We make observation equipment and sell it through dealers to police, fire and event-security teams.
They ask for a tethered six-rotor drone that serves as a camera mast, so that nobody has to land it to change batteries.

1. Supply: our ground station holds 400 V DC at the aircraft and gives 2,200 W continuously. Its tether is 100 m long and 2.9 mm thick, weighs 26 g/m, and carries power and network data on the same two cores. In wind it may lean 25 degrees any way.
2. Payload: 1.5 kg, camera included. Ready to fly with its camera, but without the tether, the aircraft weighs 14.5 kg at most.
3. Picture: steady day-zoom and thermal pictures, all round, from straight down to the horizon, and 25 degrees above it ahead.
4. Duty: 24 hours aloft at a time, in rain and dust (IP54) and up to 40 °C.
5. If the tether's supply fails, two minutes of flight remain.
6. If flight control fails, it comes down at 8 m/s or less.
7. A person beside it can stop the rotors and keep them off. One broken or shorted wire to that control must not stop them in flight.
8. With rotors turning it fits on a 2 m square pad. It comes apart without tools, and then nothing is longer than 550 mm. No arm can be refitted where it would fly wrongly.
9. On rough ground one leg may carry the whole weight. Leave 90 mm under the body and camera.
10. Dealers replace arms, legs, camera and battery themselves, with hand keys at most.
11. Volume is 80 aircraft a year. Parts and assembly should cost no more than 15,000 dollars each.
12. We are a small airframe and machining shop with two assemblers. We can pay for production moulds only for small pieces that repeat many times in each aircraft.

**Design reasoning**

**What 2,200 W can hold up**

1. Flying weight. I budget 11.9 kg with a 0.9 kg camera. The rest of the payload adds 0.6 kg and the lifted tether 100 × 0.026 = 2.6 kg, which makes 15.1 kg. I size for 16 kg, or 157 N: 26 N a rotor.

2. Rotors of 504 mm. I estimate 0.61 N m at 4,160 rpm, so the shafts take 6 × 0.61 × 436 = 1,600 W. With 85 % in motors and controllers, 60 W for electronics and 96 % in the converters, the tether gives about 2,020 W. At the same thrust, power rises as the diameter falls: 400 mm rotors would need about 2,500 W. With the same gap between them, rotors of 600 mm would need arms some 90 mm longer, and an arm is already 481 mm of the 550 allowed.

3. Direct-drive motors, rated 0.8 N m and 1.25 N m at peak. There is no gearbox to wear over a day aloft. Peak torque gives 54 N a rotor, twice the weight in all.

4. Each motor leans 3 degrees about its arm, by turns to either side. That adds 26 × sin 3° × 0.565 = 0.77 N m of yaw to the 0.61 N m of drag torque, for no added part.

**High voltage in one dry box**

5. Past the tether's plug, everything at 400 V sits in a gasketed pod under the tail, whose back wall is the heat sink. Inside the body, 400 V would run beside wiring that dealers handle. Two converters of 42 A feed a 25 V bus. If one fails, the battery covers the rest while the aircraft lands.

6. A 22.2 V, 5 Ah battery joins through a diode whenever the bus sinks. At 80 % use it holds 89 Wh, or 2.7 minutes at hover power.

**Arms that come off and cannot go back wrong**

7. Plug-in arms. A folding arm would still need a connector for a dealer to change it, so it would carry a hinge as well. A 30 mm spigot enters its socket by 25 mm, and an M42 ring, tightened by hand, clamps its flange. Both take the bending. Keyed contacts admit an arm only to the three sockets of its own hand.

8. Two frame plates with the arm sockets between them. At 54 N an arm brings 54 × 442 = 23,900 N mm. Across the 38 mm between the plates that is 630 N in each plate's plane, shared by four M4 screws. A single 2.5 mm plate, 52 mm wide at the arm, would bend at 440 MPa. The plates are 7075 aluminium. Carbon laminate is lighter, but pressed-in standoffs don't hold in it and it costs more.

**Ground and tether**

9. Legs are 16 × 14 mm carbon tubes, splayed 25 degrees and locked by spring buttons. With 157 N on one foot, the tube sees about 150 MPa beside its release-button hole, before the local peak there. The lower plate takes 23 N m from that leg, which is why it is 2.5 mm thick and the upper one 2 mm.

10. The tether hangs from a 170 mm post behind the battery box. The tether may lean 25 degrees, and the aircraft 20 the other way, which makes 45. A 98 mm post would let the tether rub on box and pod at about 28; this one allows about 47, where the tether meets a rear foot. Full thrust less weight pulls 205 N. At 45 degrees sideways the pull acts at the link's lower pin, 181 mm down. That bends the post's tapped root at 205 × sin 45° × 181 / 260 = 101 MPa. With a foot no wider than the post it would ask about 4.2 kN of its M6 screw; with one of 32 mm it asks about 1.8 kN. The lower plate takes 26 N m from that foot, which is no more for its width than the leg's 23 N m on a 28 mm mount.

**A steady picture**

11. The camera is a ball under the nose, with pan, tilt and roll. Four silicone mounts of 6 N/mm put it at about 25 Hz, well under the rotors' 69 Hz.

12. Pan and tilt each have the same gearless drive, rated 0.12 N m, so there is no backlash and one set of parts. Tilt needs about 0.055 N m: 0.03 for a 0.6 kg ball that is 5 mm out of balance, and 0.025 to reach 120 degrees a second in 0.1 s. Pan needs about 0.07 N m: 0.002 × 21 = 0.04 for the same start with the yoke's inertia added, and 0.2 × 9.81 × 0.045 × sin 20° = 0.03 to hold the yoke's offset weight while the aircraft leans. Roll turns only the zoom camera: 0.2 × 9.81 × 0.005 = 0.01 N m against 0.04. Pan's wires pass through a slip ring, so it turns endlessly.

**Stopping and falling**

13. A two-pole button on the nose fairing shorts two enable channels. It stops the rotors only when both are shorted, so one bad wire to the button stops nothing. No hand gets to it safely while the blades turn, so a short-range radio switch at the pad's edge does the same through two latching receivers under the shell. Each shorts one channel, so one faulty receiver stops nothing in flight. But it takes both to stop the rotors, so the autopilot arms only after this switch, like the button, has been pressed and released once.

14. A 7 m² parachute with its own trigger fires through a lid in the tail. Spare rotor thrust alone would not help if the autopilot failed. At 157 N and a drag coefficient of 0.8 it sinks at √(2 × 157 / (1.2 × 7 × 0.8)) = 6.8 m/s.

**Making**

- Shell and belly: 2 mm ASA, vacuum-formed. A formed skin needs one simple tool each; injection moulds of this size are ruled out. Walls need draft, and openings are cut afterwards.
- Fairing, pod, battery box, lid and camera covers: sintered PA12. With no tools, ears, ledges and bosses are part of each piece.
- Frame plates, payload plate and three camera brackets: laser-cut aluminium, kept flat. The fourth bracket is milled, because its edges set two of the others parallel.
- Arm and leg joints: turned and milled 6061, mostly from round bar.
- Heat sink: sawn 6063 extrusion.
- Blades: moulded PA6-GF30. At 480 of each hand a year, and with matched weight needed, two small moulds pay.
- Feet: compression-moulded EPDM.
- Bought: carbon tubes, motors, controllers, converters, battery, parachute, sensors, connectors.

**Assembly and service**

1. Press standoffs into the lower plate. Add leg mounts, arm sockets, tether post, payload studs and battery module, then the distribution board.
2. Build the avionics on the upper plate, close the frame and fit the parachute.
3. Fit belly, leg seals and sockets, battery box and power pod.
4. Lower the shell and screw it from below; snap on the lid. Pin the tether's link to its post and plug it in.
5. Slide the camera onto its studs, lock it with a thumb screw, plug it in and fit the fairing.
6. Push in the legs, then the arms, and tighten the rings.

Arm wires run inside the tubes to plugs at the controller. Battery, pod and fairing each come off by four screws from below.

**Check against the brief**

1. Supply: not shown. About 2,020 W at 16 kg is only 8 % under 2,200, on an estimated torque. That has to be measured, and corrected for air at 40 °C; above 0.67 N m the aircraft must get lighter or its rotors larger. Tether lean: about 47 degrees on paper. With the 20 degrees of the aircraft's own lean that pan is sized for, the sum is 25 + 20 = 45. That the aircraft leans no further in wind is to be tested; past 22 degrees the autopilot must limit it, or the post must grow.
2. Payload 1.5 kg: counted in the 16.1 kg below, so it waits for the same torque measurement. Mass: 11.9 kg budgeted. A first sum of the pieces comes nearer 12.9 kg; that meets 14.5 kg, but with full payload and tether it reaches 16.1 kg and uses up my margin. To be weighed.
3. Picture: movement met in level hover, endless pan and tilt from 90 degrees down to 30 up. Missed in wind: with the nose 20 degrees down, 30 − 20 = 10 remain of the 25 ahead. The tilt stop must allow 45, with a lower camera on longer legs to see past the fairing, and the yoke's cap cut back in front, where it would cover part of the day window. A clear view all round is missed: legs and tether cross it to the sides and aft, and the front rotors cut into the edges of a wide view above the horizon. The long post's pin hangs level with the camera, so post and grip hide more of the horizon aft than the tether alone would. Steadiness to be tested; the thermal camera has no roll axis, so its picture leans with the aircraft. The video board turns that picture level, which crops it, and the autopilot has yet to be set to turn the nose to the subject, which twists the tether, so it must also unwind each full turn, with legs, post and tether briefly in view. That, and blades at the edges, are a question for the buyer. If they can't be accepted, legs that swing up and a lower camera have to be worked out; the model has neither, and the tether would still cross the view aft.
4. 24 hours, IP54 and 40 °C: to be tested. The motor cups run hottest, at an estimated 90 °C, so their lenses are polycarbonate.
5. Two minutes: 2.7 by calculation, to be tested.
6. Descent: 6.8 m/s by calculation under an open canopy, to be tested. The height it needs to open has to be worked out.
7. Stop control: met on paper. With rotors turning, a hand gets to the button only between or under blades that run little more than 400 mm above the ground. So the radio switch at the pad's edge stops them, and the button keeps them off once they stand still. A corner of the pad is √2 = 1.4 m from its middle, and the receivers are rated for 10 m. That the switch reaches across the pad, but not up to the aircraft at its working height, is to be tested. Until it is, the ground station's motors-off signal must serve.
8. Pad: met, about 1,625 × 1,500 mm on 2,000 square. Longest piece: met, 481 mm of 550, an arm with its blades folded. Tool-free and handed arms: met.
9. Clearance: met, 103 mm against 90. One-leg load: to be tested at the button hole, and the lower plate's stress beside the leg's mount has to be worked out.
10. Dealer service: met with one hand key. Arms and legs need none, camera and battery four M3 screws each.
11. Cost: not costed; parts and assembly have to be priced against 15,000 dollars before release. Flat plates, formed skins, sintered covers and the shared camera drive serve it.
12. Tooling: only blades and feet have production moulds. Shell and belly need a simple forming tool each, and the heat sink an extrusion die; the buyer has yet to agree to these three.

One more trade-off: the tether hangs 82 mm from the centre of mass, because the battery fills the middle. Its weight is a steady 2.1 N m that the rotors must trim, and a 205 N pull makes it 17 N m. The long post pulls some 180 mm under the centre of mass, so at 45 degrees of lean the tether, which pulls 25.5 / cos 25° = 28 N when it hangs 25 degrees off plumb, makes up to 5.2 N m. That needs flight testing. It could tip the aircraft over, since 205 N takes all six rotors at peak and leaves none to trim. So the autopilot, by a setting that isn't in the model yet, must cap total thrust, at first sight at 200 N. That carries 16.1 kg at 20 degrees of lean, which takes 158 / cos 20° = 168 N. At 11.9 kg it leaves a pull of 200 − 117 = 83 N, which at 45 degrees makes at most 83 × sin 45° × (0.082 + 0.18) = 15 N m. The most loaded rotor then gives 200 / 6 + 15 / (3 × 0.565) = 42 N of its 54. A pull across the 82 mm also makes 83 × sin 45° × 0.082 = 4.8 N m of yaw. At (0.77 + 0.61) / 26 = 0.053 N m a newton, that and the 12 N m of tipping that come with it ask 33 + 12 / (3 × 0.565) + 4.8 / (6 × 0.053) = 55 N. So the cap must come down to 190 N, where the same sum gives 51, or the nose must swing with the pull.

Next:

1. Test the rotors' torque, the tether's lean, the reach of the stop switch and the thrust cap, which hold up its release.
2. Then work out the tilt range and settle check 3 with the buyer, which holds it up too: the brief asks for pictures all round.

design.py (build123d, millimetres) builds the pieces and their assembly, and ends with product, the parts list, where each made piece names the folder of its shop programs. Part 1 of 5:

FILE: design.py
"""Tethered hexacopter with a stabilised ball camera. The nose points to -Y."""

import functools
import math
from collections import namedtuple

from build123d import *


PITCH = {2: 0.4, 2.5: 0.45, 3: 0.5, 4: 0.7, 5: 0.8, 6: 1}  # ISO metric coarse
CLEAR = {2: 2.4, 2.5: 2.9, 3: 3.4, 4: 4.5, 6: 6.6}  # ISO 273 medium
INSERT_D, INSERT_DEPTH = 4, 9  # hole for an M3 heat-set insert
PILOT_D, PILOT_DEPTH, PAN_HEAD_ROOM_D = 1.8, 9, 4.6  # holes for a 2.2 thread-forming screw
HEAD_ROOM_D, DRIVER_D = 6.2, 6.5  # for an M3 head and its key
PANEL_D, SMALL_PANEL_D, PANEL_PLAY = 12, 8, 0.2  # threads of the panel fittings
LEAD = 0.5  # lead-in chamfer
BOND = 0.1  # glue line
PRESS = 0.015  # interference of a bearing's outer ring, N7
TAPE_W, TAPE_T, TAPE_SQUEEZED = 3, 3, 2  # sponge tape, squeezed by a third
THREAD_RUN_OUT = 1.6  # from a stud's shoulder to its thread

# Heights above the floor
RIM_Z = 319
SHEET = 2
LOWER_PLATE_Z, UPPER_PLATE_Z = 328.5, 369  # undersides
LOWER_PLATE_T = 2.5  # it takes the legs' bending
ARM_Z = 353
BALL_Y, BALL_Z = -123, 167

# Arms. An arm's X runs outward from the shell's face, and its Z is up.
DIHEDRAL = 5
CANT = 3  # about the arm, by turns to either side
ARM_LENGTH = 405  # shell to motor
SIDE_ROOT_X = 162
CORNER_ROOT_X, CORNER_ROOT_Y, CORNER_HEADING = 131, 140, 64
ARMS = [  # root x, root y, heading, spin (1: anticlockwise from above)
    (CORNER_ROOT_X, -CORNER_ROOT_Y, -CORNER_HEADING, 1),
    (SIDE_ROOT_X, 0, 0, -1),
    (CORNER_ROOT_X, CORNER_ROOT_Y, CORNER_HEADING, 1),
    (-CORNER_ROOT_X, CORNER_ROOT_Y, 180 - CORNER_HEADING, -1),
    (-SIDE_ROOT_X, 0, 180, 1),
    (-CORNER_ROOT_X, -CORNER_ROOT_Y, CORNER_HEADING - 180, -1),
]
TUBE_D, TUBE_BORE, TUBE_START, TUBE_END = 30, 28, -1, 359
TUBE_SEAT_D = TUBE_D + 2 * BOND
BUSH_D, BUSH_BORE, BUSH_L = TUBE_BORE - 2 * BOND, 18, 10

# Arm joint, measured along the arm
SPIGOT_D, CONTACT_D = 30, 24  # H7/f7
SPIGOT_TIP, SPIGOT_SEAT, SPIGOT_FLANGE, SPIGOT_FLANGE_D = -42, -17, -13, 39
SLEEVE_D, SLEEVE_END, SLEEVE_SCREW_AT = 35, 35, 29
SLEEVE_GROOVE_D, SLEEVE_GROOVE = 34, (21, 23)
KEY_D, KEY_AT, KEY_SLOT_W, KEY_SLOT_END, KEY_FLARE = 3, -30, 3.1, -26, (4, 1.5)  # the key takes its slot 6 mm before the inserts meet
SPIGOT_SEAL_AT, SPIGOT_GROOVE_D, SPIGOT_GROOVE_W = -21.5, 27.6, 2  # for an O-ring 27 x 1.5
PLUG_FACE, PLUG_BACK, PLUG_STOP_D, CONTACT_L, KEYWAY_R = -33, -8, 21, 7, 9
CLOCK_PIN_D, RECEPTACLE_PIN_AT, RECEPTACLE_PIN_L, PLUG_PIN_AT, PLUG_PIN_L = 2.5, -47, 10, -10.5, 8  # dowels that clock the two inserts
PLUNGER_D, PLUNGER_L, PLUNGER_AT = 4, 5, -4.5
DETENTS, DETENT_D, DETENT_DEPTH, DETENT_END = 24, 3, 0.6, -2  # in the ring's bore
FLUSH = 0.2  # a pressed pin ends this far under the face
RING_D, RING_HEAD, RING_END, RING_FLUTES, RING_FLUTE_D, RING_FLUTE_DEPTH = 51, 3.6, 12, 12, 5, 0.7
RING_THREAD_D, RING_PITCH, RING_THREAD_END = 42, 1.5, -1  # M42 x 1.5
TRIM_D, TRIM_T, TRIM_HOLE_D, TRIM_FLOAT = 54, 2, 48, 1.3
SOCKET_D, SOCKET_NOSE_D, SOCKET_FACE, SOCKET_NECK, SOCKET_BACK = 60, 49, -4, -24, -51
SOCKET_FLAT_END, SOCKET_SCREWS_X, SOCKET_SCREWS_Y = -20.5, (-30, -44), 18.5
SOCKET_RELIEF_W = 3.15

# Motor pod. Heights are from the arm's axis.
END_D, END_START, END_BOLT_AT = 33, 326, 333
END_FLOOR, END_STEP_D, END_PILOT_D, END_PILOT_L, END_SCREW_Y, WIRE_HOLE_D = 360.5, 27, 12, 2.5, 9.5, 9
NECK_TOP, NECK_BOTTOM, NECK_SLOPE, NECK_SCOOP_AT, NECK_SCOOP_R = 11, -10, 30, 362, 8
CUP_D, CUP_TOP_D, CUP_BOTTOM, CUP_FLARE, CUP_TOP = 68, 56, -9, 4.5, 12.5
CUP_FLAT, CUP_ROOM_D, CUP_ROOF, CUP_CLIP_D = 30.5, 52, 9, 13
END_FACE = ARM_LENGTH - CUP_FLAT
LENS_D, LENS_SCREW_R = 67, 30
MOTOR_SCREW_R = 12.5  # four M3 on 25
PHASE_X, PHASE_SLOT, PHASE_LEAD_D = 22.5, (14, 6), 3.6  # the slot passes the motor's plug; its leads are 14 AWG
ESC_X, ESC_W, ESC_BOTTOM, ESC_TOP, ESC_POST, ESC_POST_D = (-10, 16), 28, -1, 5, (-6.5, 21), 7
ESC_PLUG_SIZE, ESC_PLUG_DEPTH, ESC_PLUG_PITCH, ESC_PLUG_GRIP = (8, 12, 4.5), 5, 3.7, 0.05
PHASE_SOCKET = (8.7, -4)  # x and z of the motor's socket on the controller
SPARE_AT, SPARE_R, SPARE_PITCH, SPARE_TURNS = 95, 6.5, 60, 3  # 40 mm of spare lead, coiled in the tube
LAMP_SIZE, LAMP_T = (18, 49), 1
BELL_D, BELL_SKIRT, BELL_TOP, BELL_BOSS = 56, 3.7, 28, 32.5  # from the motor's base
MOTOR_SHAFT_D, MOTOR_BEARINGS_Z, MOTOR_STACK_Z = 6, (0, 17.5), (8, 21)  # bearings 696

# Propeller
ROTOR_D, BLADE_PITCH = 504, 185
PIVOT_R, PIVOT_D = 19, 5
BLADE_BUSH_D, BLADE_BUSH_L, BLADE_BOSS_D, BLADE_BOSS_T = 7, 6, 12, 6.4
HUB_W, HUB_T, HUB_POST_D, HUB_H = 21, 3, 18, 11
HUB_DROP, HUB_CHANNEL_W, PIVOT_SEAT = 3, 26, 2  # the ends reach down beside the motor's boss
HUB_SCREW_R, HUB_PILOT_D = 6, 4  # two M3 on 12
SHANK_W, SHANK_T, SHANK_L, SHANK_BACK = 19, 4.4, 12, -9
BLADE_Z = HUB_T + 1 + BLADE_BOSS_T / 2
BLADE_ROWS = [  # from the pivot: leading edge, trailing edge, share of the pitch, thickness, thickness at the edges
    (SHANK_L, SHANK_W / 2, -SHANK_W / 2, 0, SHANK_T, SHANK_T), (26, 11, -12.5, 0.3, 4.2, 2.8), (42, 14, -21, 0.75, 4, 1.5),
    (62, 17, -28, 1, 3.7, 1), (86, 17, -29, 1, 3.3, 0.9), (112, 16, -27, 1, 2.9, 0.9), (138, 14, -23.5, 1, 2.5, 0.9),
    (164, 12, -20, 1, 2.2, 0.9), (188, 10, -16.5, 1, 1.9, 0.9), (208, 7.5, -13.5, 1, 1.6, 0.9), (222, 4.5, -11, 1, 1.4, 0.9),
    (ROTOR_D / 2 - PIVOT_R, -0.5, -8, 1, 1.2, 0.9),
]
CAMBER = 0.04  # of the chord
FOLD = 180 - math.degrees(math.asin((HUB_POST_D + SHANK_W) / 2 / PIVOT_R))  # the shank meets the post

# Legs. A leg's Z runs up along it from the top of its socket.
LEG_X, LEG_Y, LEG_SPLAY, LEG_HEADINGS = 106.5, 92, 25, (41, 45)  # front, rear
LEG_D, LEG_BORE, LEG_LENGTH, LEG_SEAT = 16, 14, 324, -9  # length to the centre of the foot's tip
LEG_SOCKET_D, LEG_SOCKET_END_D, LEG_SOCKET_L = 34, 23.5, 32
LEG_GROOVES, LEG_GROOVE_W, LEG_GROOVE_DEPTH = (-14.5, -21, -27.5), 2, 1.2
LEG_MOUNT_D, LEG_PILOT_D, LEG_PILOT_L, LEG_SCREW_Y, LEG_BOLT_SEAT, LEG_HEAD_ROOM_D = 28, 12, 4, 9, -3, 11
LEG_STEP_D, LEG_STEP_H = 31, 0.5  # the socket's step, which pushes the O-ring up the belly's lead-in and keeps it there
BUTTON_D, BUTTONS_Z, BUTTON_TURN = 4, (-21, -45), 15
CLIP_W, CLIP_T, CLIP_ENDS, CLIP_BEND_Z = 5, 0.6, (-17, -12), -66.5  # ends of the button leg and of the return leg
FOOT_TIP_R, FOOT_D, FOOT_TOP_D, FOOT_WIDEST, FOOT_TOP, FOOT_GROOVES = 8, 29, 21, (4, 7), 25, (10, 15, 20)  # from the tip's centre
FOOT_CONE, FOOT_GROOVE_R = 40, 1
FOOT_FLOOR, FOOT_BORE = 4, LEG_D + 0.1
LEG_Z = FOOT_TIP_R + LEG_LENGTH * math.cos(math.radians(LEG_SPLAY))
LEG_MOUNT_L = (LOWER_PLATE_Z - LEG_Z) / math.cos(math.radians(LEG_SPLAY))

# Shell and belly, with Z from the rim. A facet is (a point on it, the heading it faces, its lean from upright), on the +X side.
WALL, EDGE_R, DRAFT = 2, 5, 5
ARM_UP = ARM_Z - RIM_Z
TOOL_RUN = 19  # the forming tools run on past the trim line
NOSE_Y, TAIL_Y, TAIL_TOP = -213, 222, 123
DOME_BASE, DOME_FULLNESS = -13, (3.3, 6.5)  # across, upward
DOME_ROWS = [  # y, half width, top
    (-220, 112, 37), (-190, 103, 66), (-160, 102, 90), (-130, 106, 109), (-100, 112, 123), (-70, 118, 133), (-40, 123, 139),
    (-10, 127, 141), (20, 129, 140), (50, 129, 137), (80, 126, 129), (110, 116, 113), (140, 92, 81), (170, 56, 31),
]
CHIN = ((0, NOSE_Y, 0), -90, 2)
NOSE_PANEL = ((0, NOSE_Y + 0.4, 12), -90, 11)
CHEEK = ((82, -199, 0), -22, DRAFT)
NOSE_SIDES = [CHIN, ((70, NOSE_Y, 0), -50, 3), CHEEK, ((140, 0, 0), 0, 3)]
DOME_END, NOSE_END = (((0, y, 0), 90, 3) for y in (155, 0))  # inside the deck
FLANK = ((SIDE_ROOT_X, 0, ARM_UP), 0, DIHEDRAL)
DECK_SIDES = [
    FLANK, *(((CORNER_ROOT_X, way * CORNER_ROOT_Y, ARM_UP), way * CORNER_HEADING, DIHEDRAL) for way in (1, -1)),
    *(((0, way * 168, ARM_UP), way * 90, DRAFT) for way in (1, -1)),
]
DECK_TOP = ((95, 0, 67), 0, 86)
STERN = ((0, TAIL_Y, 0), 90, DRAFT)
TAIL_SIDES = [STERN, ((80, TAIL_Y, 0), 10, DRAFT), ((0, 40, 0), -90, DRAFT)]
HORN_PEAK, HORN_FOOT, HORN_BASE = (131, 0, 122), (137, -16, 66), 53
HORN_FACETS = [
    ((156, 0, 66), 0, DRAFT), (HORN_PEAK, 0, 44), (HORN_PEAK, 180, 60), ((65, 0, 66), 180, DRAFT),
    (HORN_FOOT, -42, 18), (HORN_FOOT, -104, 18), ((CORNER_ROOT_X, 124, 66), CORNER_HEADING, 12),
]
BELLY_FLOOR, BELLY_TOP, BELLY_INSET, BELLY_R, BELLY_DRAFT = -4, 8, 5.2, 4.5, 3
KEEL_FLOOR, KEEL_HALF_W, KEEL_Y, KEEL_DRAFT = -42, 101, (-38, 48), 8
BOSS_R, BOSS_CONE, BOSS_HOLE_D = 21, 32, 31
BOSS_LEAD_ANGLE, BOSS_LEAD_L, BOSS_LEAD_R = 20, 1.5, 0.3  # each hole's lead-in for an O-ring 28 x 2, to ISO 3601-2
SEAL_T, SEAL_Z = 3.5, (1.5, 7.5)
LUGS = [(FLANK, 62), (FLANK, -62), (CHEEK, 17), (STERN, -55)]  # facet, distance along it
LUG_W, LUG_SCREW, LUG_FOOT, LUG_BOND_Z = 14, -16, (-22, -10.5), (9.5, 30)
BELLY_Z = RIM_Z + BELLY_FLOOR
KEEL_Z = RIM_Z + KEEL_FLOOR

# Frame
PLATE_EDGE, PLATE_ROOT_HALF_W, PLATE_WAIST, PLATE_R = -21.5, 26, [(130, 40), (134, 84)], 4
NOSE_PLATE, TAIL_PLATE = [(54, -185), (62, -146)], [(86, 140), (80, 170), (50, 197)]
STANDOFF_HOLE_D, HANGER_L = 4.2, 14  # for M3 clinch standoffs
HANGER_D, HANGER_FOOT_D, HANGER_FOOT_T, LIMITER_D, LIMITER_HEAD_D, LIMITER_HEAD_T, WASHER_T = 7, 12, 2, 6, 9, 1, 0.8
BELLY_SCREWS = [(x, y) for x in (120, -120) for y in (40, -40)]
POD_PORT_Y, POD_PORT, POD_PORT_SCREW_X = 88, (54, 14), 33  # the pod's blind-mate connector
POWER_LEAD_D, BATTERY_LEAD_D, CORE_D = 4.5, 6, 1.3  # 10, 8 and 24 AWG
POWER_LEADS_X, MODEM_LEAD_X, FAN_LEAD_X = (19, 10), -3, 2  # on that connector: outer and inner lead of each converter
COLLAR_D, COLLAR_BORE = 21, 14.5  # sponge collars between the lower plate and the belly
ANCHOR_XY, ANCHOR_D, ANCHOR_L = (68, 66), 14, 170  # close behind the battery box
ANCHOR_FOOT_D, ANCHOR_FOOT_T = 32, 6  # spreads the post's bending over the lower plate
ANCHOR_SLOT_W, ANCHOR_SLOT_L, ANCHOR_PIN_D, ANCHOR_PIN_Z = 5, 13, 5, -164
ANCHOR_STEP_FLOOR, ANCHOR_STEP_HALF_W = -18, 15.5  # a flat step behind the keel, for its collar
LINK_L, EYE_D, GRIP_L, TETHER_D = 17, 10, 30, 2.9
PDB_SIZE, PDB_T, STANDOFF_L = (150, 100), 2, 8
PDB_SCREWS = [(x, y) for x in (66, -66) for y in (22, -22)]
PDB_ARM_X, PDB_INPUT_X, PDB_SIGNAL_OFFSET, PDB_OUTLETS_X = 58, 24, 14, (8.5, 22.5, 33.5)
PDB_FAN_X, PDB_CHARGER_X, PDB_TRIGGER, PDB_STATUS, PDB_AUTOPILOT = 7.5, -5, (7, 34), (-6, 29), [(x, -33) for x in (-7, 7)]
PDB_BRAKE, BRAKE_WINDOW = (-54, 22), (20, 13)  # an upright XT60 under the board
BRAKE_SIZE, BRAKE_X, BRAKE_SCREWS = (22, 70, 18), -74, [(0, 31), (0, -31)]
XT30_PITCH, XT30_DEPTH, XT60_PITCH, XT60_DEPTH, XT90_PITCH, XT90_DEPTH = 5, 11, 7.2, 14, 10.9, 22
CHARGER_SIZE, CHARGER_Y, CHARGER_SCREWS = (90, 50, 22), 10, [(36, 18), (-36, -18)]
POST_X, POST_D, POST_HOLE_D = 9, 10, 5.3  # the charger's two M5 terminal posts
PDB_POSTS = [(x, CHARGER_Y) for x in (POST_X, -POST_X)]  # plus, minus
CHUTE_Y, CHUTE_SIZE, CHUTE_EAR_T, CHUTE_H = 151, (130, 96, 32), 5, 110  # across, along and the corners: 1.3 litres
TRIGGER_SIZE, TRIGGER_Z = (40, 14), (48, 80)
HATCH_GAP, LID_LAP, LID_PLAY, LID_SKIRT, LID_NOTCH_DEPTH = 4, 8, 0.6, 9, 4
LID_RIB_PITCH, LID_RIBS, LID_RIB_H, LID_RIB_END_H, MOUTH_RIM = 20, (5, 3), 7, 2.5, 2.5  # the ribs reach into the canister's mouth, and step up over its rim
LID_FINGER_W, LID_FINGER_X, LID_FINGER_L = 15, 20, 22
LID_HOOK_Z, LID_BARB, LID_BARB_LAND, LID_CATCH = -17, 0.8, 0.5, 30  # the catch face's angle to the pull
LID_Z = RIM_Z + TAIL_TOP + TAPE_SQUEEZED
BRIDLE_D, RISER_D, BRIDLE_KNOT = 3, 4, (0, 20, 447)  # the four legs meet over the centre of mass
RISER_SLOT_W, RISER_SLOT_END, STRIP_W, STRIP_T = 8, 16, 20, 0.2
BRIDLE_EYE_R, BRIDLE_EYE_WIRE, BRIDLE_EYE_Z = 5, 3.5, 8
AUTOPILOT_SIZE, AUTOPILOT_FEET = (44, 90, 26), [(x, y) for x in (15, -15) for y in (36, -36)]
COMPUTER_SIZE, COMPUTER_XY = (56, 85, 20), [(62, -10), (-62, -10)]
NETWORK_SIZE, SWITCH_XY, RADIO_XY = (60, 36, 16), (-38, -106), (38, -106)
RECEIVER_SIZE, RECEIVER_XY, RECEIVER_PORT_Y = (16, 26, 7), [(102, -11), (-102, -11)], -34  # for the stop switch at the pad's edge
GNSS_XY, GNSS_SCREWS = [(116, 60), (-116, 60)], [(0, 8), (0, -8)]
LOWER_WINDOWS = [
    ((0, -60), 64, 30), ((0, 60), 96, 26), ((0, CHUTE_Y), 84, 56), ((0, CHARGER_Y), 48, 48), ((0, -165), 28, 28), ((0, BALL_Y), 46, 46),
    *(((side * 60, -46), 22, 22) for side in (1, -1)),
]
DECK_WINDOWS = [
    ((0, -69), 140, 22), ((0, 64), 110, 22), *((at, 50, 50) for at in [*COMPUTER_XY, (0, 0)]),
    *(((side * x, y), d, d) for x, y, d in ((102, -60, 34), (66, 86, 22), (SWITCH_XY[0], SWITCH_XY[1], 30)) for side in (1, -1)),
]
DAMPER_D, DAMPER_H, DAMPER_WAIST_D = 10, 12, 8
GEL_D, GEL_WAIST_D = 8, 4.5  # the autopilot's softer mounts

# Battery box, with Z from the keel
BOX_X, BOX_Y, BOX_DEPTH, BOX_TAPER, BOX_LEDGE_X, BOX_LEDGE_T = (-66, 100), (-30, 42), 75, 2, -100, 12
BOX_SCREWS = [(x, y) for x in (89, -89) for y in (-21, 33)]
BATTERY_SIZE, BATTERY_XY, PAD_SIZE, PAD_SQUEEZE = (134, 48, 64), (6, 6), (100, 40, 6), 1.5
BATTERY_POLES, POLE_D, POLE_FLANGE_D, POLE_BRIDGE_Z = [(86, 14), (86, -2)], 12, 15, (-16, -6)  # plus, minus
BULLET_D, POLE_ENDS = 8, (-22, 14)
BRIDGE_SCREWS, BRIDGE_LEG_D, BRIDGE_FLOOR_Z = [(86, 25), (86, -13)], 8.5, (5, 11)
BOX_SEAL = (194, 69, 4)  # outside, and its corners
BOX_RIBS_APART, BOX_RIB_TOPS, BOX_PILLAR_D = 104, (-20, -45), 10
BOX_PILLAR_L = LOWER_PLATE_Z - KEEL_Z - WALL
BOX_NOTCHES_X, BOX_NOTCH_Z, BOX_NOTCH_DEPTH = [(83, 86), (88, 93)], (-8.5, -4), 2.5
BOX_GRIP_W, BOX_GRIP_DEPTH, BOX_GRIP_Z = 28, 4, (-13, -8)
EAR_T, EAR_D = 4, 12  # under the screws of the box, the pod and the fairing
LIMITER_SEAT_D = LIMITER_D - 0.05  # in the ears of pod, cowl and fairing; the knurled limiters are melted in

# Power pod, with Z from the belly and Y from the heat sink's face
POD_Y, POD_SIZE, POD_FLOOR, POD_BACK, POD_R = 132, (100, 60, 110), 2.5, 4, 8
POD_SCREWS, COWL_SCREWS = ([(x, y) for x in (56, -56)] for y in (-37, 38))
POD_SEAL, SINK_SEAL = (97, 57, 6.5), (84, 100, 3.5)  # outside, and the corners
POD_INLET, INLET_GUARD, POD_VENT_Y = (-24, -82), (36, 30, 6), -48  # y and z of the tether's socket, and the bead round it
POD_PLUG_SIZE, POD_PLUG_Z, POD_PLUG_SCREW_X, POD_LEDGE_Z, POD_PORT_DEPTH = (60, 20), (-18, -2), 36, (-22, -12), 9.5
SINK_W, SINK_L, SINK_BOTTOM, SINK_BASE, SINK_H = 100, 107, -108, 5, 27
SINK_FINS, SINK_FIN_T, SINK_RIB_T, SINK_SCREW_X, SINK_SCREWS_APART = (4, 8.5, 13, 27, 31.5, 36), 1.4, 6, 46, 42
FAN_LEAD_Z, FAN_LEAD_HOLE_D = -13, 5
COWL_W, COWL_END, COWL_R, COWL_FLANGE_T, BAFFLE_TOP = 85, 60, 20, 2.5, -38
COWL_DRAIN_D, COWL_DRAINS = 5, [(x, 42) for x in (30, -30)]
FAN, FAN_T, FAN_HOLES, FAN_Z = 40, 20, 16, (-82, -38)  # 40 mm fans, holes 32 apart
GRILLE_SLOTS, GRILLE_PITCH, GRILLE_SLOT_H = (24, 34, 37, 34, 24), 6.5, 4.5
CONVERTER_SIZE, CONVERTER_X, CONVERTER_SCREWS_APART = (36, 13, 92), 20, 82
FILTER_SIZE, FILTER_XY, FILTER_SCREWS = (62, 20, 56), (-7, -28), [(22, 0), (-22, 0)]

# Nose fairing, about the pan axis, with Z from the belly
FAIRING_ROWS = [  # z, the corners on the +X side
    (0, [(61, -79), (80, -27), (80, 20), (54, 73)]),
    (-41, [(57.5, -75.5), (77, -23), (77, 22), (51, 72)]),
    (-83, [(50, -68), (69, -17), (69, 24), (45, 69)]),
]
FAIRING_MOUTH_D, FAIRING_NOTCH = 130, (85, 5)
FAIRING_SCREWS = [(x, y) for x in (45, -45) for y in (55, -55)]
STOP_BUTTON_AT, STOP_PAD_D, STOP_PAD_T = (-76, 0, -50), (16, 24), 3.5  # flat seats for its head and its nut

# Payload mount, about the pan axis
STUDS = [(32, 32), (-32, 32), (26, -32), (-26, -32)]  # the plate fits one way only
STUD_D, STUD_L, STUD_NECK_D, STUD_HEAD_D, STUD_THREAD_L, KEYHOLE_SLIDE = 10, 20, 5, 9, 9, 8
PAYLOAD_SIZE, PAYLOAD_R, PAYLOAD_HOLE_D, LOCK_X, DAMPER_R = (88, 96), 10, 50, 68, 38
PAYLOAD_PORTS, PORTS_D = [(16, 59), (-16, 59)], (PANEL_D, SMALL_PANEL_D)  # sockets in the belly: camera, stop button
PAYLOAD_Z = LOWER_PLATE_Z - STUD_L - SHEET

# Pan and tilt drive, with Z from the output face
DRIVE_SHAFT_D, DRIVE_SHOULDER_D, DRIVE_BORE, DRIVE_SHAFT_END, DRIVE_PITCH = 12, 14.4, 8, 24, 0.75
DRIVE_ROTOR_D, DRIVE_ROTOR_BORE, DRIVE_FLANGE_T, DRIVE_OUTPUT_R, DRIVE_PILOT_D = 43, 39, 5, 12, 16
DRIVE_SEAT_D, DRIVE_BEARINGS_Z, DRIVE_TUBE_D, DRIVE_STACK_Z = 21, (6.5, 14.5), 25, (7, 14)  # bearings 6801
DRIVE_HOUSING_D, DRIVE_HOUSING_Z, DRIVE_SCREW_R = 62, (15, 19), 27
DRIVE_COLLAR_D, DRIVE_COLLAR_BORE, DRIVE_COLLAR_END, ENCODER_SCREW_R, DRIVE_LEAD_R = 42, 30, 25.5, 18, 15.5
DRIVE_PHASES, DRIVE_PHASE_HOLE_D, DRIVE_LIP_D, DRIVE_STEP_D, BEARING_W = (17.5, 0), 3, 19, 27, 5
SLIDE, DRIVE_SPRING = 0.01, (18.2, 20.8)  # the upper bearing's play in its seat, G6; the wave spring's diameters
ENCODER_D, ENCODER_HOLE_D, ENCODER_T, ENCODER_PLUG_SLOT = 42, 10, 1, (5, 14)
PAN_BASE_D, PAN_FLOOR, PAN_ROOF, SLIP_SCREW_R = 86, 3, (14, 19), 9
SLIP_STUB_D, SLIP_STUB_L, HOSE_BORE, HOSE_LAP = 5, 5, 4.8, 5

# Camera, about the ball's centre
BALL_R, BALL_SIDE_X, YOKE_X, COVER_X, YOKE_CONE = 64, 27.5, 28.5, 45, 15
CAP_D, CAP_Z = 86, (56, 74)
COVER_SCREWS, COVER_SEAT = [(side * y, z) for y, z in ((38, 0), (24, 32), (24, -32)) for side in (1, -1)], 47.5
YOKE_SCREWS, YOKE_SEAT, YOKE_SCREW_Z, CAP_SEAT = [(36, 24), (36, -24)], 32, 62, 69
CAP_GAP, CAP_POCKET_X, CAP_POCKET_Z, CABLE_WAY_W, CABLE_WAY_Z = 1.2, 20, 64, 5, 67
YOKE_POCKETS, YOKE_POCKET_R, YOKE_POCKET_W = [(-90, 42), *((turn, 16) for turn in (26, -26, 154, -154))], 38, 8  # middle and spread
CONNECTOR_X, CONNECTOR_W, CONNECTOR_Z, WAY_SEAL_T = (37, 43), 20, (36, 46), 3
HUB_PLAY, LIP_T, LIP_L = 0.4, 1.1, 2.5
MAZE_GAP, MAZE_COLLAR_D, MAZE_COLLAR_X, MAZE_CHAMBER_D, MAZE_CHAMBERS_X = 0.6, 47, 26.5, 48.6, [(32.5, 34.5), (35.5, 37.5)]  # the tilt axis's labyrinth
MAZE_DRAIN_D, MAZE_DRAIN_Z = 3, -25.2
TILT_FACE_X, TILT_RANGE = 24.5, (-30, 90)
PEG_D, PEG_L, PEG_R, PEG_ANGLE, PEG_DEPTH, PEG_GROOVE_DEPTH = 4, 12, 47, 270, 9.4, 2
DAY_XZ, DAY_Y, DAY_D = (-13, 5), -52, 39
THERMAL_XZ, THERMAL_Y, THERMAL_D = (-15, -39), -33, 21
HOOD_ROWS = [(THERMAL_Y - 1, -14.5, -26.5, 29, -54, 23), (-64, -12, -21, 50, -57, 34)]  # y, centre x, top, its width, bottom, its width
RANGER_XZ, RANGER_Y, RANGER_D = (-51, 0), -24, 12
BREATHER_XZ, BREATHER_D, BOSS_D = (-48, 18), 1.5, 7.5
BREATHER_SEAT, MEMBRANE_D = -30, 6
THERMAL_EARS, RANGER_EARS = [(-30, -39), (0, -39)], [(-50, 13), (-50, -13)]
BALL_SCREWS, BALL_SEAT = [(10, 55), (-41, 39), (-41, -39), (12, -54)], 4
CRADLE_T, CRADLE_FRONT, CRADLE_BACK, CRADLE_TOP, CRADLE_TOP_END, CRADLE_WAY_DEPTH = 6, -13, 44, 37, 20, 3
CRADLE_SCREWS, EDGE_SCREWS_Y, BACK_SCREWS_Z, BENCH_SCREWS_Z = [(12, 17), (12, -7)], (-6, 14), (18, -8), (25, -25)
BACK_T, BACK_R, BENCH_T, BENCH_HOLE_D, THERMAL_LENS_D, RANGER_LENS_D = 5, 20, 3, 59, 19, 9.5
BENCH_CORNERS = [(-27, 39), (-56, 17), (-59.5, 0), (-56, -17), (-33, -34), (-33, -46), (-22, -53), (-6, -53), (6, -44)]
VIDEO_X, VIDEO_Y, VIDEO_T, BALL_FAN, BALL_FAN_T = (-20, 24), (-11, 23), 6, 25, 6
ROLL_RANGE, ROLL_SCREW_R, ROLL_PLATE_Y, ZOOM_SIZE, ZOOM_FEET = 30, 9.5, 27, (44, 46), (30, 32)


# ---------------------------------------------------------------- places

ALONG_X = Rot(0, 90, 0)  # lays a piece's Z along +X
ALONG_Y = Rot(-90, 0, 0)  # along +Y
BACK_X = Rot(0, -90, 0)
BACK_Y = Rot(90, 0, 0)
DOWN = Rot(180, 0, 0)


def facing(heading, lean=0):
    """The unit vector that points to a heading, raised by lean."""
    return Vector(1, 0, 0).rotate(Axis.Y, -lean).rotate(Axis.Z, heading)


def spots(points, z=0, turn=Location()):
    return [Pos(x, y, z) * turn for x, y in points]


def ring(radius, count, start=0):
    return [tuple(facing(start + 360 * k / count) * radius)[:2] for k in range(count)]


def moved(points, x, y):
    return [(u + x, v + y) for u, v in points]


def within(frames, places):
    """Each of the places in each of the frames."""
    return [frame * place for frame in frames for place in places]


def at_rim(facet):
    """Where a facet passes the height of the rim."""
    (x, y, z), heading, lean = facet
    return Vector(x, y) + facing(heading) * z * math.tan(math.radians(lean))


RIM = Pos(0, 0, RIM_Z)
LEVELS = [Pos(x, y, ARM_Z) * Rot(0, 0, heading) for x, y, heading, _ in ARMS]
ROOTS = [level * Rot(0, -DIHEDRAL, 0) for level in LEVELS]
SPINS = [arm[3] for arm in ARMS]
TIPS = [root * Rot(CANT * spin, 0, 0) for root, spin in zip(ROOTS, SPINS)]
CUPS = [tip * Pos(ARM_LENGTH, 0, 0) for tip in TIPS]
MOTORS = [cup * Pos(0, 0, CUP_TOP) for cup in CUPS]
HUBS = [motor * Pos(0, 0, BELL_BOSS) * Rot(0, 0, -arm[2]) for motor, arm in zip(MOTORS, ARMS)]
PIVOTS = within(HUBS, [Rot(0, 0, turn) * Pos(PIVOT_R, 0, 0) for turn in (0, 180)])
LEG_CORNERS = [(1, -1), (1, 1), (-1, 1), (-1, -1)]
LEGS = [
    Pos(x * LEG_X, y * LEG_Y, LEG_Z) * Rot(0, 0, y * (90 + x * (LEG_HEADINGS[y > 0] - 90))) * Rot(0, -LEG_SPLAY, 0)
    for x, y in LEG_CORNERS
]
BUTTONS = [leg * Rot(0, 0, x * y * BUTTON_TURN) for leg, (x, y) in zip(LEGS, LEG_CORNERS)]
MOUNT_TOP = Pos(0, 0, LEG_MOUNT_L) * Rot(0, LEG_SPLAY, 0)
LUG_PLACES = [
    Pos(side * at.X, at.Y, RIM_Z) * Rot(0, 0, 90 + side * (facet[1] - 90))
    for facet, along in LUGS
    for at in [at_rim(facet) + facing(facet[1] + 90) * along]
    for side in (1, -1)
]
POD = Pos(0, POD_Y, BELLY_Z)
POD_INSIDE, SINK_MIDDLE = POD_FLOOR - POD_SIZE[2], SINK_BOTTOM + SINK_L / 2
SINK_FACE = Pos(0, 0, SINK_MIDDLE) * ALONG_Y
INLET = Pos(POD_SIZE[0] / 2, *POD_INLET) * ALONG_X
POD_VENT = Pos(0, POD_VENT_Y, -POD_SIZE[2]) * DOWN
FANS = [Pos(0, COWL_END - WALL, z) * ALONG_Y for z in FAN_Z]
PORT = Pos(0, POD_PORT_Y, BELLY_Z)
ANCHOR_PIN = Pos(*ANCHOR_XY, LOWER_PLATE_Z + ANCHOR_PIN_Z)
GRIP = ANCHOR_PIN * Pos(0, 0, -LINK_L)
FAIRING = Pos(0, BALL_Y, BELLY_Z)
PORTS = within([FAIRING], spots(PAYLOAD_PORTS, 0, DOWN))
BALL = Pos(0, BALL_Y, BALL_Z)
PAN = BALL * Pos(0, 0, CAP_Z[1])
TILT = BALL * Pos(TILT_FACE_X, 0, 0) * ALONG_X
DRIVES = [PAN, TILT]
PAN_BASE = PAN * Pos(0, 0, DRIVE_HOUSING_Z[1])
PAN_POST_H = PAYLOAD_Z - DAMPER_H - PAN_BASE.position.Z
ROLL = BALL * Pos(DAY_XZ[0], ROLL_PLATE_Y, DAY_XZ[1]) * ALONG_Y
FRAME_TOP = LOWER_PLATE_Z + LOWER_PLATE_T
DECK_Z = UPPER_PLATE_Z + SHEET
PDB = Pos(0, 0, LOWER_PLATE_Z + STANDOFF_L)

MOTOR_SCREWS = ring(MOTOR_SCREW_R, 4, 45)
LENS_SCREWS = ring(LENS_SCREW_R, 3)
LAMP_SCREWS = ring(ESC_POST[1], 2, 90)
ESC_POSTS = moved(LAMP_SCREWS, ESC_POST[0], 0)
LAMP = Pos(ESC_POST[0], 0, ESC_BOTTOM) * ALONG_X * ALONG_X  # face down, its socket toward the arm
SUPPLY_PLUG = Pos(ESC_X[0], 0, (ESC_BOTTOM + ESC_TOP) / 2) * Rot(0, 0, 180)  # each at its socket's mouth, with its X outward
PHASE_PLUG = Pos(PHASE_SOCKET[0], 0, PHASE_SOCKET[1])
HUB_SCREWS = ring(HUB_SCREW_R, 2, 90)
SOCKET_SCREWS = [(x, y) for x in SOCKET_SCREWS_X for y in (SOCKET_SCREWS_Y, -SOCKET_SCREWS_Y)]
OUTPUT_SCREWS = ring(DRIVE_OUTPUT_R, 4, 45)
HOUSING_SCREWS = ring(DRIVE_SCREW_R, 4, 45)
ENCODER_SCREWS = ring(ENCODER_SCREW_R, 2, 90)
ROLL_SCREWS = ring(ROLL_SCREW_R, 4, 45)
ZOOM_SCREWS = [(way * ZOOM_FEET[0] / 2, way * ZOOM_FEET[1] / 2) for way in (1, -1)]
CHUTE_SCREWS = ring(CHUTE_SIZE[0] / 2 + 7, 2)
COMPUTER_SCREWS, NETWORK_SCREWS = [(20, 34), (-20, -34)], [(24, 0), (-24, 0)]
HANGER_SCREWS = [*BELLY_SCREWS, *moved(FAIRING_SCREWS, 0, BALL_Y), *moved([*POD_SCREWS, *COWL_SCREWS], 0, POD_Y)]
AVIONICS_SCREWS = [
    *(p for at in COMPUTER_XY for p in moved(COMPUTER_SCREWS, *at)),
    *(p for at in (SWITCH_XY, RADIO_XY) for p in moved(NETWORK_SCREWS, *at)),
    *(p for at in GNSS_XY for p in moved(GNSS_SCREWS, *at)),
    *AUTOPILOT_FEET,
]
POD_PORT_SCREWS, POD_PLUG_SCREWS = ring(POD_PORT_SCREW_X, 2), ring(POD_PLUG_SCREW_X, 2)
UNDERSLUNG_SCREWS = [
    *BOX_SCREWS, *BRIDGE_SCREWS, (LOCK_X, BALL_Y), *moved(CHARGER_SCREWS, 0, CHARGER_Y), *moved(POD_PORT_SCREWS, 0, POD_PORT_Y), *moved(BRAKE_SCREWS, BRAKE_X, 0),
]
SINK_SCREWS = [(way * SINK_SCREW_X, row * SINK_SCREWS_APART) for way in (1, -1) for row in (-1, 0, 1)]  # on the sink's face
FAN_SCREWS = [(way * FAN_HOLES, way * FAN_HOLES) for way in (1, -1)]
CONVERTER_SCREWS = [(0, way * CONVERTER_SCREWS_APART / 2) for way in (1, -1)]
CONVERTERS = within([SINK_FACE], spots(ring(CONVERTER_X, 2), 0, DOWN))
CRADLE_X = TILT_FACE_X - CRADLE_T / 2
EDGE_SCREWS = [(CRADLE_X, y) for y in EDGE_SCREWS_Y]
BACK_SCREWS, BENCH_SCREWS = ([(CRADLE_X, z) for z in heights] for heights in (BACK_SCREWS_Z, BENCH_SCREWS_Z))
SLEEVE_SCREWS = [Pos(SLEEVE_SCREW_AT, 0, 0) * turn * Pos(0, 0, SLEEVE_D / 2) for turn in (ALONG_Y, BACK_Y)]
RING_STOP = Pos(SLEEVE_SCREW_AT, 0, -SLEEVE_D / 2) * DOWN
PEG = Rot(PEG_ANGLE, 0, 0) * Pos(YOKE_X, PEG_R, 0) * BACK_X
END_SCREWS = [Pos(END_FLOOR, way * END_SCREW_Y, 0) * BACK_X for way in (1, -1)]
END_BOLTS = [Pos(END_BOLT_AT, 0, 0) * turn * Pos(0, 0, END_D / 2) for turn in (ALONG_Y, BACK_Y)]
MOUNT_SCREWS = [MOUNT_TOP * Pos(0, way * LEG_SCREW_Y, 0) for way in (1, -1)]


def plan(places):
    return [(place.position.X, place.position.Y) for place in places]


def rearward(points, y):
    """Places on a plane across the ball, their Z toward the tail."""
    return [Pos(x, y, z) * ALONG_Y for x, z in points]


def forward(points, y):
    return [Pos(x, y, z) * BACK_Y for x, z in points]


# ---------------------------------------------------------------- features

CUT = Mode.SUBTRACT
Drilling = namedtuple("Drilling", "place d depth thread")  # runs along -Z of its place; thread: the depth tapped


def rod(d, z0, z1, mode=Mode.ADD):
    with Locations((0, 0, (z0 + z1) / 2)):
        Cylinder(d / 2, abs(z1 - z0), mode=mode)


def bore(d, z0, z1):
    rod(d, z0, z1, CUT)


def slab(x, y, z, mode=Mode.ADD):
    """A box between two values on each axis; one value is a width about the middle."""
    spans = [v if isinstance(v, tuple) else (-v / 2, v / 2) for v in (x, y, z)]
    with Locations(tuple(sum(span) / 2 for span in spans)):
        Box(*(abs(b - a) for a, b in spans), mode=mode)


def holes(places, d, depth, thread=0):
    return [Drilling(place, d, depth, thread) for place in places]


def drill(drillings):
    for hole in drillings:
        with Locations(hole.place):
            bore(hole.d - PITCH[hole.d] if hole.thread else hole.d, 0, -hole.depth)
            if hole.thread:
                bore(hole.d, 0, -hole.thread)


def chamfered(profile):
    """The points (diameter, z) of a turned profile; a third number chamfers that corner."""
    corners, points = [Vector(p[0] / 2, p[1]) for p in profile], []
    for k, p in enumerate(profile):
        near = (corners[k - 1], corners[(k + 1) % len(corners)]) if len(p) > 2 else ()
        points += [corners[k] + (other - corners[k]).normalized() * p[2] for other in near] or [corners[k]]
    return [(2 * p.X, p.Y) for p in points]


def section(outside, inside=None, plane=Plane.XZ):
    """Half the section of a turned piece. Both profiles run toward +Z."""
    inside = inside or [(0, outside[0][1]), (0, outside[-1][1])]
    with BuildSketch(plane) as sketch:
        Polygon(*((d / 2, z) for d, z in chamfered([*outside, *inside[::-1]])), align=None)
    return sketch.sketch


ABOUT_X = Plane(origin=(0, 0, 0), x_dir=(0, 1, 0), z_dir=(0, 0, -1))  # for a section whose axis is X

def outline(points, radius, plane=Plane.XY):
    """A polygon with rounded corners."""
    with BuildSketch(plane) as sketch:
        Polygon(*points, align=None)
        fillet(sketch.vertices(), radius)
    return sketch.sketch


def both_sides(points):
    return [*points, *((-x, y) for x, y in points[::-1])]


def rounded(width, length, radius, z=0):
    with BuildSketch(Plane.XY.offset(z)) as sketch:
        RectangleRounded(width, length, radius)
    return sketch.sketch


def grown(size, by, z=0):
    """A rounded rectangle (width, length, radius), set out all round."""
    width, length, radius = size
    return rounded(width + 2 * by, length + 2 * by, radius + by, z)


def oblong(size, by=0, z=0):
    """A slot (length, width), set out all round."""
    with BuildSketch(Plane.XY.offset(z)) as sketch:
        SlotOverall(size[0] + 2 * by, size[1] + 2 * by)
    return sketch.sketch


def pierce(points, d):
    with Locations(*points):
        Circle(d / 2, mode=CUT)


def windows(slots):
    for centre, length, width in slots:
        with Locations(centre):
            if length > width:
                SlotOverall(length, width, mode=CUT)
            else:
                Circle(width / 2, mode=CUT)


# ---------------------------------------------------------------- shell and belly


def faceted(facets, z0, z1, inset, radius, mirrored=True, upright_only=False):
    """A convex block between two heights, cut to its facets, with rounded edges."""
    with BuildPart() as block:
        slab(600, 600, (z0, z1))
        for point, heading, lean in facets:
            way = facing(heading, lean)
            at = Vector(point) - way * inset
            split(bisect_by=Plane(at, z_dir=way), keep=Keep.BOTTOM)
            if mirrored and abs(way.X) > 1e-6:
                split(bisect_by=Plane((-at.X, at.Y, at.Z), z_dir=(-way.X, way.Y, way.Z)), keep=Keep.BOTTOM)
        edges = [e for e in block.edges() if z0 + 0.01 < e.center().Z < z1 - 0.01]
        fillet([e for e in edges if not upright_only or abs(e.tangent_at(0).Z) > 0.5], radius - inset)
    return block.part


def dome_section(k, inset, steps=24):
    """The dome's arch at row k, a superellipse, set in square to the dome's surface."""
    (y, half, top), before, after = DOME_ROWS[k], DOME_ROWS[max(k - 1, 0)], DOME_ROWS[min(k + 1, len(DOME_ROWS) - 1)]
    widens, rises = ((after[i] - before[i]) / (after[0] - before[0]) for i in (1, 2))
    high, (p, q), points = top - DOME_BASE, DOME_FULLNESS, []
    for step in range(steps + 1):
        c = math.cos(math.pi * step / steps)
        u, v = abs(c), abs(math.sin(math.pi * step / steps))
        for _ in range(20):
            u, v = (w / (u**p + v**q) ** (1 / q) for w in (u, v))
        nx, nz = p * u ** (p - 1) / half, q * v ** (q - 1) / high
        shift = inset * math.hypot(nx, nz, nx * u * widens + nz * v * rises) / (nx * nx + nz * nz)
        points.append(Vector(math.copysign(half * u - shift * nx, c), y, DOME_BASE + high * v - shift * nz))
    return Face(Wire([Edge.make_spline(points, parameters=list(range(steps + 1))), Edge.make_line(points[-1], points[0])]))


@functools.cache
def shell_body(inset):
    """The shell as a solid: dome and nose, arm deck, tail and two horns."""
    top = 2 * TAIL_TOP
    with BuildPart() as body:
        loft([dome_section(k, inset) for k in range(len(DOME_ROWS))])
        add(faceted([*NOSE_SIDES, DOME_END, NOSE_PANEL], -TOOL_RUN, top, inset, EDGE_R, upright_only=True), mode=Mode.INTERSECT)
        add(faceted([*DECK_SIDES, DECK_TOP], -TOOL_RUN, top, inset, EDGE_R))
        add(faceted([*TAIL_SIDES, ((0, 0, TAIL_TOP), 0, 90)], -TOOL_RUN, top, inset, EDGE_R))
        horn = faceted(HORN_FACETS, HORN_BASE, top, inset, EDGE_R, mirrored=False)
        add([horn, horn.mirror(Plane.YZ)])
    return body.part


SHELL_HOLES = holes([RIM.inverse() * root * ALONG_X * Pos(0, 0, 1) for root in ROOTS], TRIM_HOLE_D, 3 * WALL)


def make_shell():
    """Nose, dome, arm deck and tail are one skin."""
    with BuildPart() as shell:
        add(shell_body(0))
        add(shell_body(WALL), mode=CUT)
        split(bisect_by=Plane.XY)
        drill(SHELL_HOLES)
        with BuildSketch(Plane.XY.offset(TAIL_TOP - 2 * WALL)):  # the parachute's hatch, and the slot that lets its riser out
            with Locations((0, CHUTE_Y)):
                add(grown(CHUTE_SIZE, HATCH_GAP))
            with Locations((0, (RISER_SLOT_END + CHUTE_Y) / 2)):
                SlotCenterToCenter(CHUTE_Y - RISER_SLOT_END, RISER_SLOT_W, rotation=90)
        extrude(amount=TAIL_TOP, mode=CUT)
    return shell.part


def make_peel_strip():
    """Tape over the riser's slot: the opening canopy tears it off, so that no line bears on the shell."""
    with BuildPart() as patch:
        slab(STRIP_W, (RISER_SLOT_END - STRIP_W / 2, CHUTE_Y - CHUTE_SIZE[1] / 2 - HATCH_GAP), (TAIL_TOP - 2 * WALL, 2 * TAIL_TOP))
        add(shell_body(0), mode=Mode.INTERSECT)
    with BuildPart() as strip:
        for face in patch.faces().filter_by(lambda face: face.normal_at().Z > 0.5):
            extrude(face, STRIP_T, dir=(0, 0, 1))
    return strip.part


@functools.cache
def leg_bosses(inset):
    """The four cones of the belly that the leg sockets meet."""
    slope, high = math.tan(math.radians(BOSS_CONE)), 40
    r = BOSS_R + inset * (slope - math.hypot(1, slope))
    with BuildPart() as cone:
        revolve(section([(2 * r, LEAD + inset), (2 * (r + slope * high), LEAD + inset + high)]), Axis.Z)
        fillet(cone.edges().sort_by(Axis.Z)[0], BELLY_R - inset)
    with BuildPart() as bosses:
        with Locations([RIM.inverse() * leg for leg in LEGS]):
            add(cone.part)
        split(bisect_by=Plane.XY, keep=Keep.BOTTOM)
    return bosses.part


@functools.cache
def tray_body(inset):
    """The belly's flat tray as a solid: it follows the shell's rim."""
    floor = ((0, 0, BELLY_FLOOR), 0, -90)
    with BuildPart() as body:
        for sides in ([*NOSE_SIDES, NOSE_END], DECK_SIDES, TAIL_SIDES):
            walls = [(at_rim(side) - facing(side[1]) * BELLY_INSET + Vector(0, 0, BELLY_FLOOR), side[1], -BELLY_DRAFT) for side in sides]
            add(faceted([*walls, floor], -TOOL_RUN, TOOL_RUN, inset, BELLY_R))
    return body.part


@functools.cache
def belly_body(inset):
    keel = [((KEEL_HALF_W, 0, KEEL_FLOOR), 0, -KEEL_DRAFT), ((0, 0, KEEL_FLOOR), 0, -90)]
    keel += [((0, y, KEEL_FLOOR), math.copysign(90, y), -KEEL_DRAFT) for y in KEEL_Y]
    anchor, reach = Vector(*ANCHOR_XY, ANCHOR_STEP_FLOOR), {0: 1, 90: 1, 180: 1, 270: 2.5}
    step = [(anchor, 0, -90), *((anchor + facing(heading) * ANCHOR_STEP_HALF_W * far, heading, -BELLY_DRAFT) for heading, far in reach.items())]
    with BuildPart() as body:
        add(tray_body(inset))
        add(faceted(keel, 2 * KEEL_FLOOR, 1, inset, BELLY_R))
        add(leg_bosses(inset))
        add(faceted(step, 2 * KEEL_FLOOR, 0, inset, BELLY_R, mirrored=False))
    return body.part


def from_below(points, z, d):
    return holes(spots(points, z - 1, DOWN), d, 2 * WALL)


BELLY_HOLES = [
    *from_below(HANGER_SCREWS, BELLY_FLOOR, CLEAR[LIMITER_D]),
    *from_below(plan(within(LUG_PLACES, [Pos(LUG_SCREW, 0, 0)])), BELLY_FLOOR, CLEAR[3]),
    *from_below(moved([*STUDS, (LOCK_X, 0)], 0, BALL_Y), BELLY_FLOOR, STUD_D + 1),
    *from_below([ANCHOR_XY], ANCHOR_STEP_FLOOR, ANCHOR_D + 1),
    *(hole for at, d in zip(moved(PAYLOAD_PORTS, 0, BALL_Y), PORTS_D) for hole in from_below([at], BELLY_FLOOR, d + PANEL_PLAY)),
    *from_below(BOX_SCREWS, KEEL_FLOOR, CLEAR[3]),
    *from_below(BATTERY_POLES, KEEL_FLOOR, POLE_D + 2),
    *holes([RIM.inverse() * leg * DOWN for leg in LEGS], BOSS_HOLE_D, 2 * WALL),
]


BOSS_FACES = [RIM.inverse() * leg * Pos(0, 0, LEAD) for leg in LEGS]  # each with its Z into the belly
BOSS_MOUTH_D = BOSS_HOLE_D + 2 * BOSS_LEAD_L * math.tan(math.radians(BOSS_LEAD_ANGLE))


def make_belly():
    with BuildPart() as lead_in:
        with BuildSketch(Plane.XZ) as profile:
            add(section([(BOSS_MOUTH_D + 2, -1), (BOSS_MOUTH_D + 2, 0), (BOSS_MOUTH_D, 0), (BOSS_HOLE_D, BOSS_LEAD_L), (BOSS_HOLE_D, WALL)], plane=Plane.XY))
            fillet([corner for corner in profile.vertices() if 0 < 2 * corner.X < BOSS_MOUTH_D + 1 and corner.Y < WALL], BOSS_LEAD_R)
        revolve(axis=Axis.Z)
    with BuildPart() as belly:
        add(belly_body(0))
        add(belly_body(WALL), mode=CUT)
        split(bisect_by=Plane.XY.offset(BELLY_TOP), keep=Keep.BOTTOM)
        drill(BELLY_HOLES)
        with Locations(BOSS_FACES):
            add(lead_in.part, mode=CUT)
        with BuildSketch(Plane.XY.offset(BELLY_FLOOR)):  # for the pod's connector
            with Locations((0, POD_PORT_Y)):
                add(oblong(POD_PORT, WALL))
        extrude(amount=WALL, mode=CUT)
    return belly.part


def make_rim_seal():
    with BuildPart() as seal:
        add(tray_body(-SEAL_T))
        add(tray_body(0), mode=CUT)
        slab(600, 600, SEAL_Z, Mode.INTERSECT)
    return seal.part


def make_shell_lug():
    """X runs outward from the shell's outer face at the rim."""
    face = [(-WALL - BOND - z * math.tan(math.radians(DRAFT)), z) for z in LUG_BOND_Z]
    (back, front), (low, high), foot = LUG_FOOT, LUG_BOND_Z, BELLY_FLOOR + WALL
    with BuildPart() as lug:
        with BuildSketch(Plane.XZ):
            Polygon((back, foot), (front, foot), (front, low), *face, (face[1][0] - 3, high), (back, low + 2), align=None)
        extrude(amount=LUG_W / 2, both=True)
        drill(holes(spots([(LUG_SCREW, 0)], foot, DOWN), INSERT_D, INSERT_DEPTH))
    return lug.part


BARB_RISE = 1 / math.tan(math.radians(LID_CATCH))
LID_FINGERS = [  # on the canister's sides, each with its X outward
    *(Pos(x, side * CHUTE_SIZE[1] / 2) * Rot(0, 0, side * 90) for side in (1, -1) for x in (LID_FINGER_X, -LID_FINGER_X)),
    *(Rot(0, 0, turn) * Pos(CHUTE_SIZE[0] / 2, 0) for turn in (0, 180)),
]
LID_SEAL = tuple(size + by * (LID_LAP - LEAD) for size, by in zip(CHUTE_SIZE, (2, 2, 1)))


def make_parachute_lid():
    """Z is from its underside. Ribs and skirt keep it flat under the canopy's push, so that its six fingers of 10 N/mm ride out of the
    canister's groove: at 50 to 135 N for a friction of 0.3 to 0.8, against the ejector's 250 N. Without friction they still hold twice the seal's 13 N."""
    barb, outside = LID_HOOK_Z - LID_BARB * BARB_RISE, LID_PLAY + WALL
    with BuildPart() as finger:
        with BuildSketch(Plane.XZ):
            hook = [(LID_PLAY, LID_HOOK_Z + LID_PLAY * BARB_RISE), (-LID_BARB, barb), (-LID_BARB, barb - LID_BARB_LAND), (LID_PLAY, -LID_FINGER_L)]
            Polygon((outside, 0), (LID_PLAY, 0), *hook, (outside, -LID_FINGER_L), align=None)
        extrude(amount=LID_FINGER_W / 2, both=True)
    with BuildPart() as lid:
        extrude(grown(CHUTE_SIZE, LID_LAP), WALL)
        chamfer(lid.edges().group_by(Axis.Z)[-1], 1)
        for reach, high in ((outside, LID_RIB_END_H), (-MOUTH_RIM - 1, LID_RIB_H)):
            with BuildSketch():
                with GridLocations(LID_RIB_PITCH, 0, LID_RIBS[0], 1):
                    Rectangle(WALL, 2 * CHUTE_SIZE[1])
                with GridLocations(0, LID_RIB_PITCH, 1, LID_RIBS[1]):
                    Rectangle(2 * CHUTE_SIZE[0], WALL)
                add(grown(CHUTE_SIZE, reach), mode=Mode.INTERSECT)
            extrude(amount=-high)
        with BuildSketch():
            add(grown(CHUTE_SIZE, outside))
            add(grown(CHUTE_SIZE, LID_PLAY), mode=CUT)
        extrude(amount=-LID_SKIRT)
        slab(RISER_SLOT_W, (-CHUTE_SIZE[1], 0), (-LID_SKIRT, LID_NOTCH_DEPTH - LID_SKIRT), CUT)  # for the riser
        with Locations(LID_FINGERS):
            add(finger.part)
    return lid.part


# ---------------------------------------------------------------- covers under the belly


def fairing_body(inset):
    """The nose fairing as a solid; its floor is set in with its walls."""
    with BuildPart() as body:
        for z, corners in FAIRING_ROWS:
            with BuildSketch(Plane.XY.offset(z)) as level:
                Polygon(*both_sides(corners), align=None)
                if inset:
                    offset(amount=-inset, kind=Kind.INTERSECTION)
                fillet(level.vertices(), EDGE_R - inset)
        loft()
        if inset:
            split(bisect_by=Plane.XY.offset(FAIRING_ROWS[-1][0] + inset))
    return body.part


def make_nose_fairing():
    bottom, (notch_w, notch_h) = FAIRING_ROWS[-1][0], FAIRING_NOTCH
    with BuildPart() as ears:
        for x, y in FAIRING_SCREWS:
            slab((x - EAR_D / 2, x + EAR_D / 2), (y, 2 * y), (-EAR_T, 0))
        with Locations(*FAIRING_SCREWS):
            rod(EAR_D, -EAR_T, 0)
        add(fairing_body(WALL / 2), mode=Mode.INTERSECT)
    with BuildPart() as fairing:
        add(fairing_body(0))
        add(fairing_body(WALL), mode=CUT)
        add(ears.part)
        bore(FAIRING_MOUTH_D, bottom, bottom + WALL + 1)
        slab(notch_w, (-FAIRING_MOUTH_D, -FAIRING_MOUTH_D / 3), (bottom, bottom + notch_h), CUT)
        drill(holes(spots(FAIRING_SCREWS), LIMITER_SEAT_D, EAR_T))
        drill(holes(spots(FAIRING_SCREWS, bottom + WALL), DRIVER_D, WALL))  # for the driver
        with Locations(Pos(STOP_BUTTON_AT) * BACK_X):
            for d, z in zip(STOP_PAD_D, (0, WALL - STOP_PAD_T)):
                rod(d, z, -STOP_PAD_T)
            bore(STOP_PAD_D[0], 0, STOP_PAD_T)
            bore(STOP_PAD_D[1], -STOP_PAD_T, -2 * STOP_PAD_T)
            bore(PANEL_D + PANEL_PLAY, 0, -STOP_PAD_T)
        add(leg_bosses(-LEAD).moved(FAIRING.inverse() * RIM), mode=CUT)
    return fairing.part


def tape_run(size, depth, outward=0, inward=0):
    """A closed run of sponge tape below Z = 0; widened, it is the tape's rebate or the ledge under it."""
    with BuildPart() as run:
        for grow, mode in ((outward, Mode.ADD), (-TAPE_W - inward, CUT)):
            extrude(grown(size, grow), -depth, mode=mode)
    return run.part


def make_lid_seal():
    with BuildPart() as seal:
        add(tape_run(LID_SEAL, TAPE_T))
        slab(STRIP_W, (-LID_SEAL[1], 0), (-TAPE_T, STRIP_T - TAPE_T), CUT)  # where it rides over the peel strip
    return seal.part


def box_body(inset):
    (x0, x1), (y0, y1) = BOX_X, BOX_Y
    with BuildPart() as body:
        with BuildSketch(Plane.XY.offset(inset - BOX_DEPTH)):
            with Locations(((x0 + x1) / 2 - BOX_TAPER / 2, (y0 + y1) / 2)):
                RectangleRounded(x1 - x0 - 2 * (inset + BOX_TAPER), y1 - y0 - 2 * inset, EDGE_R + 1 - inset)
        with BuildSketch():
            with Locations(((x0 + x1) / 2, (y0 + y1) / 2)):
                RectangleRounded(x1 - x0 - 2 * inset, y1 - y0 - 2 * inset, EDGE_R + 1 - inset)
        loft()
        fillet(body.edges().group_by(Axis.Z)[0], 3 - inset)
    return body.part
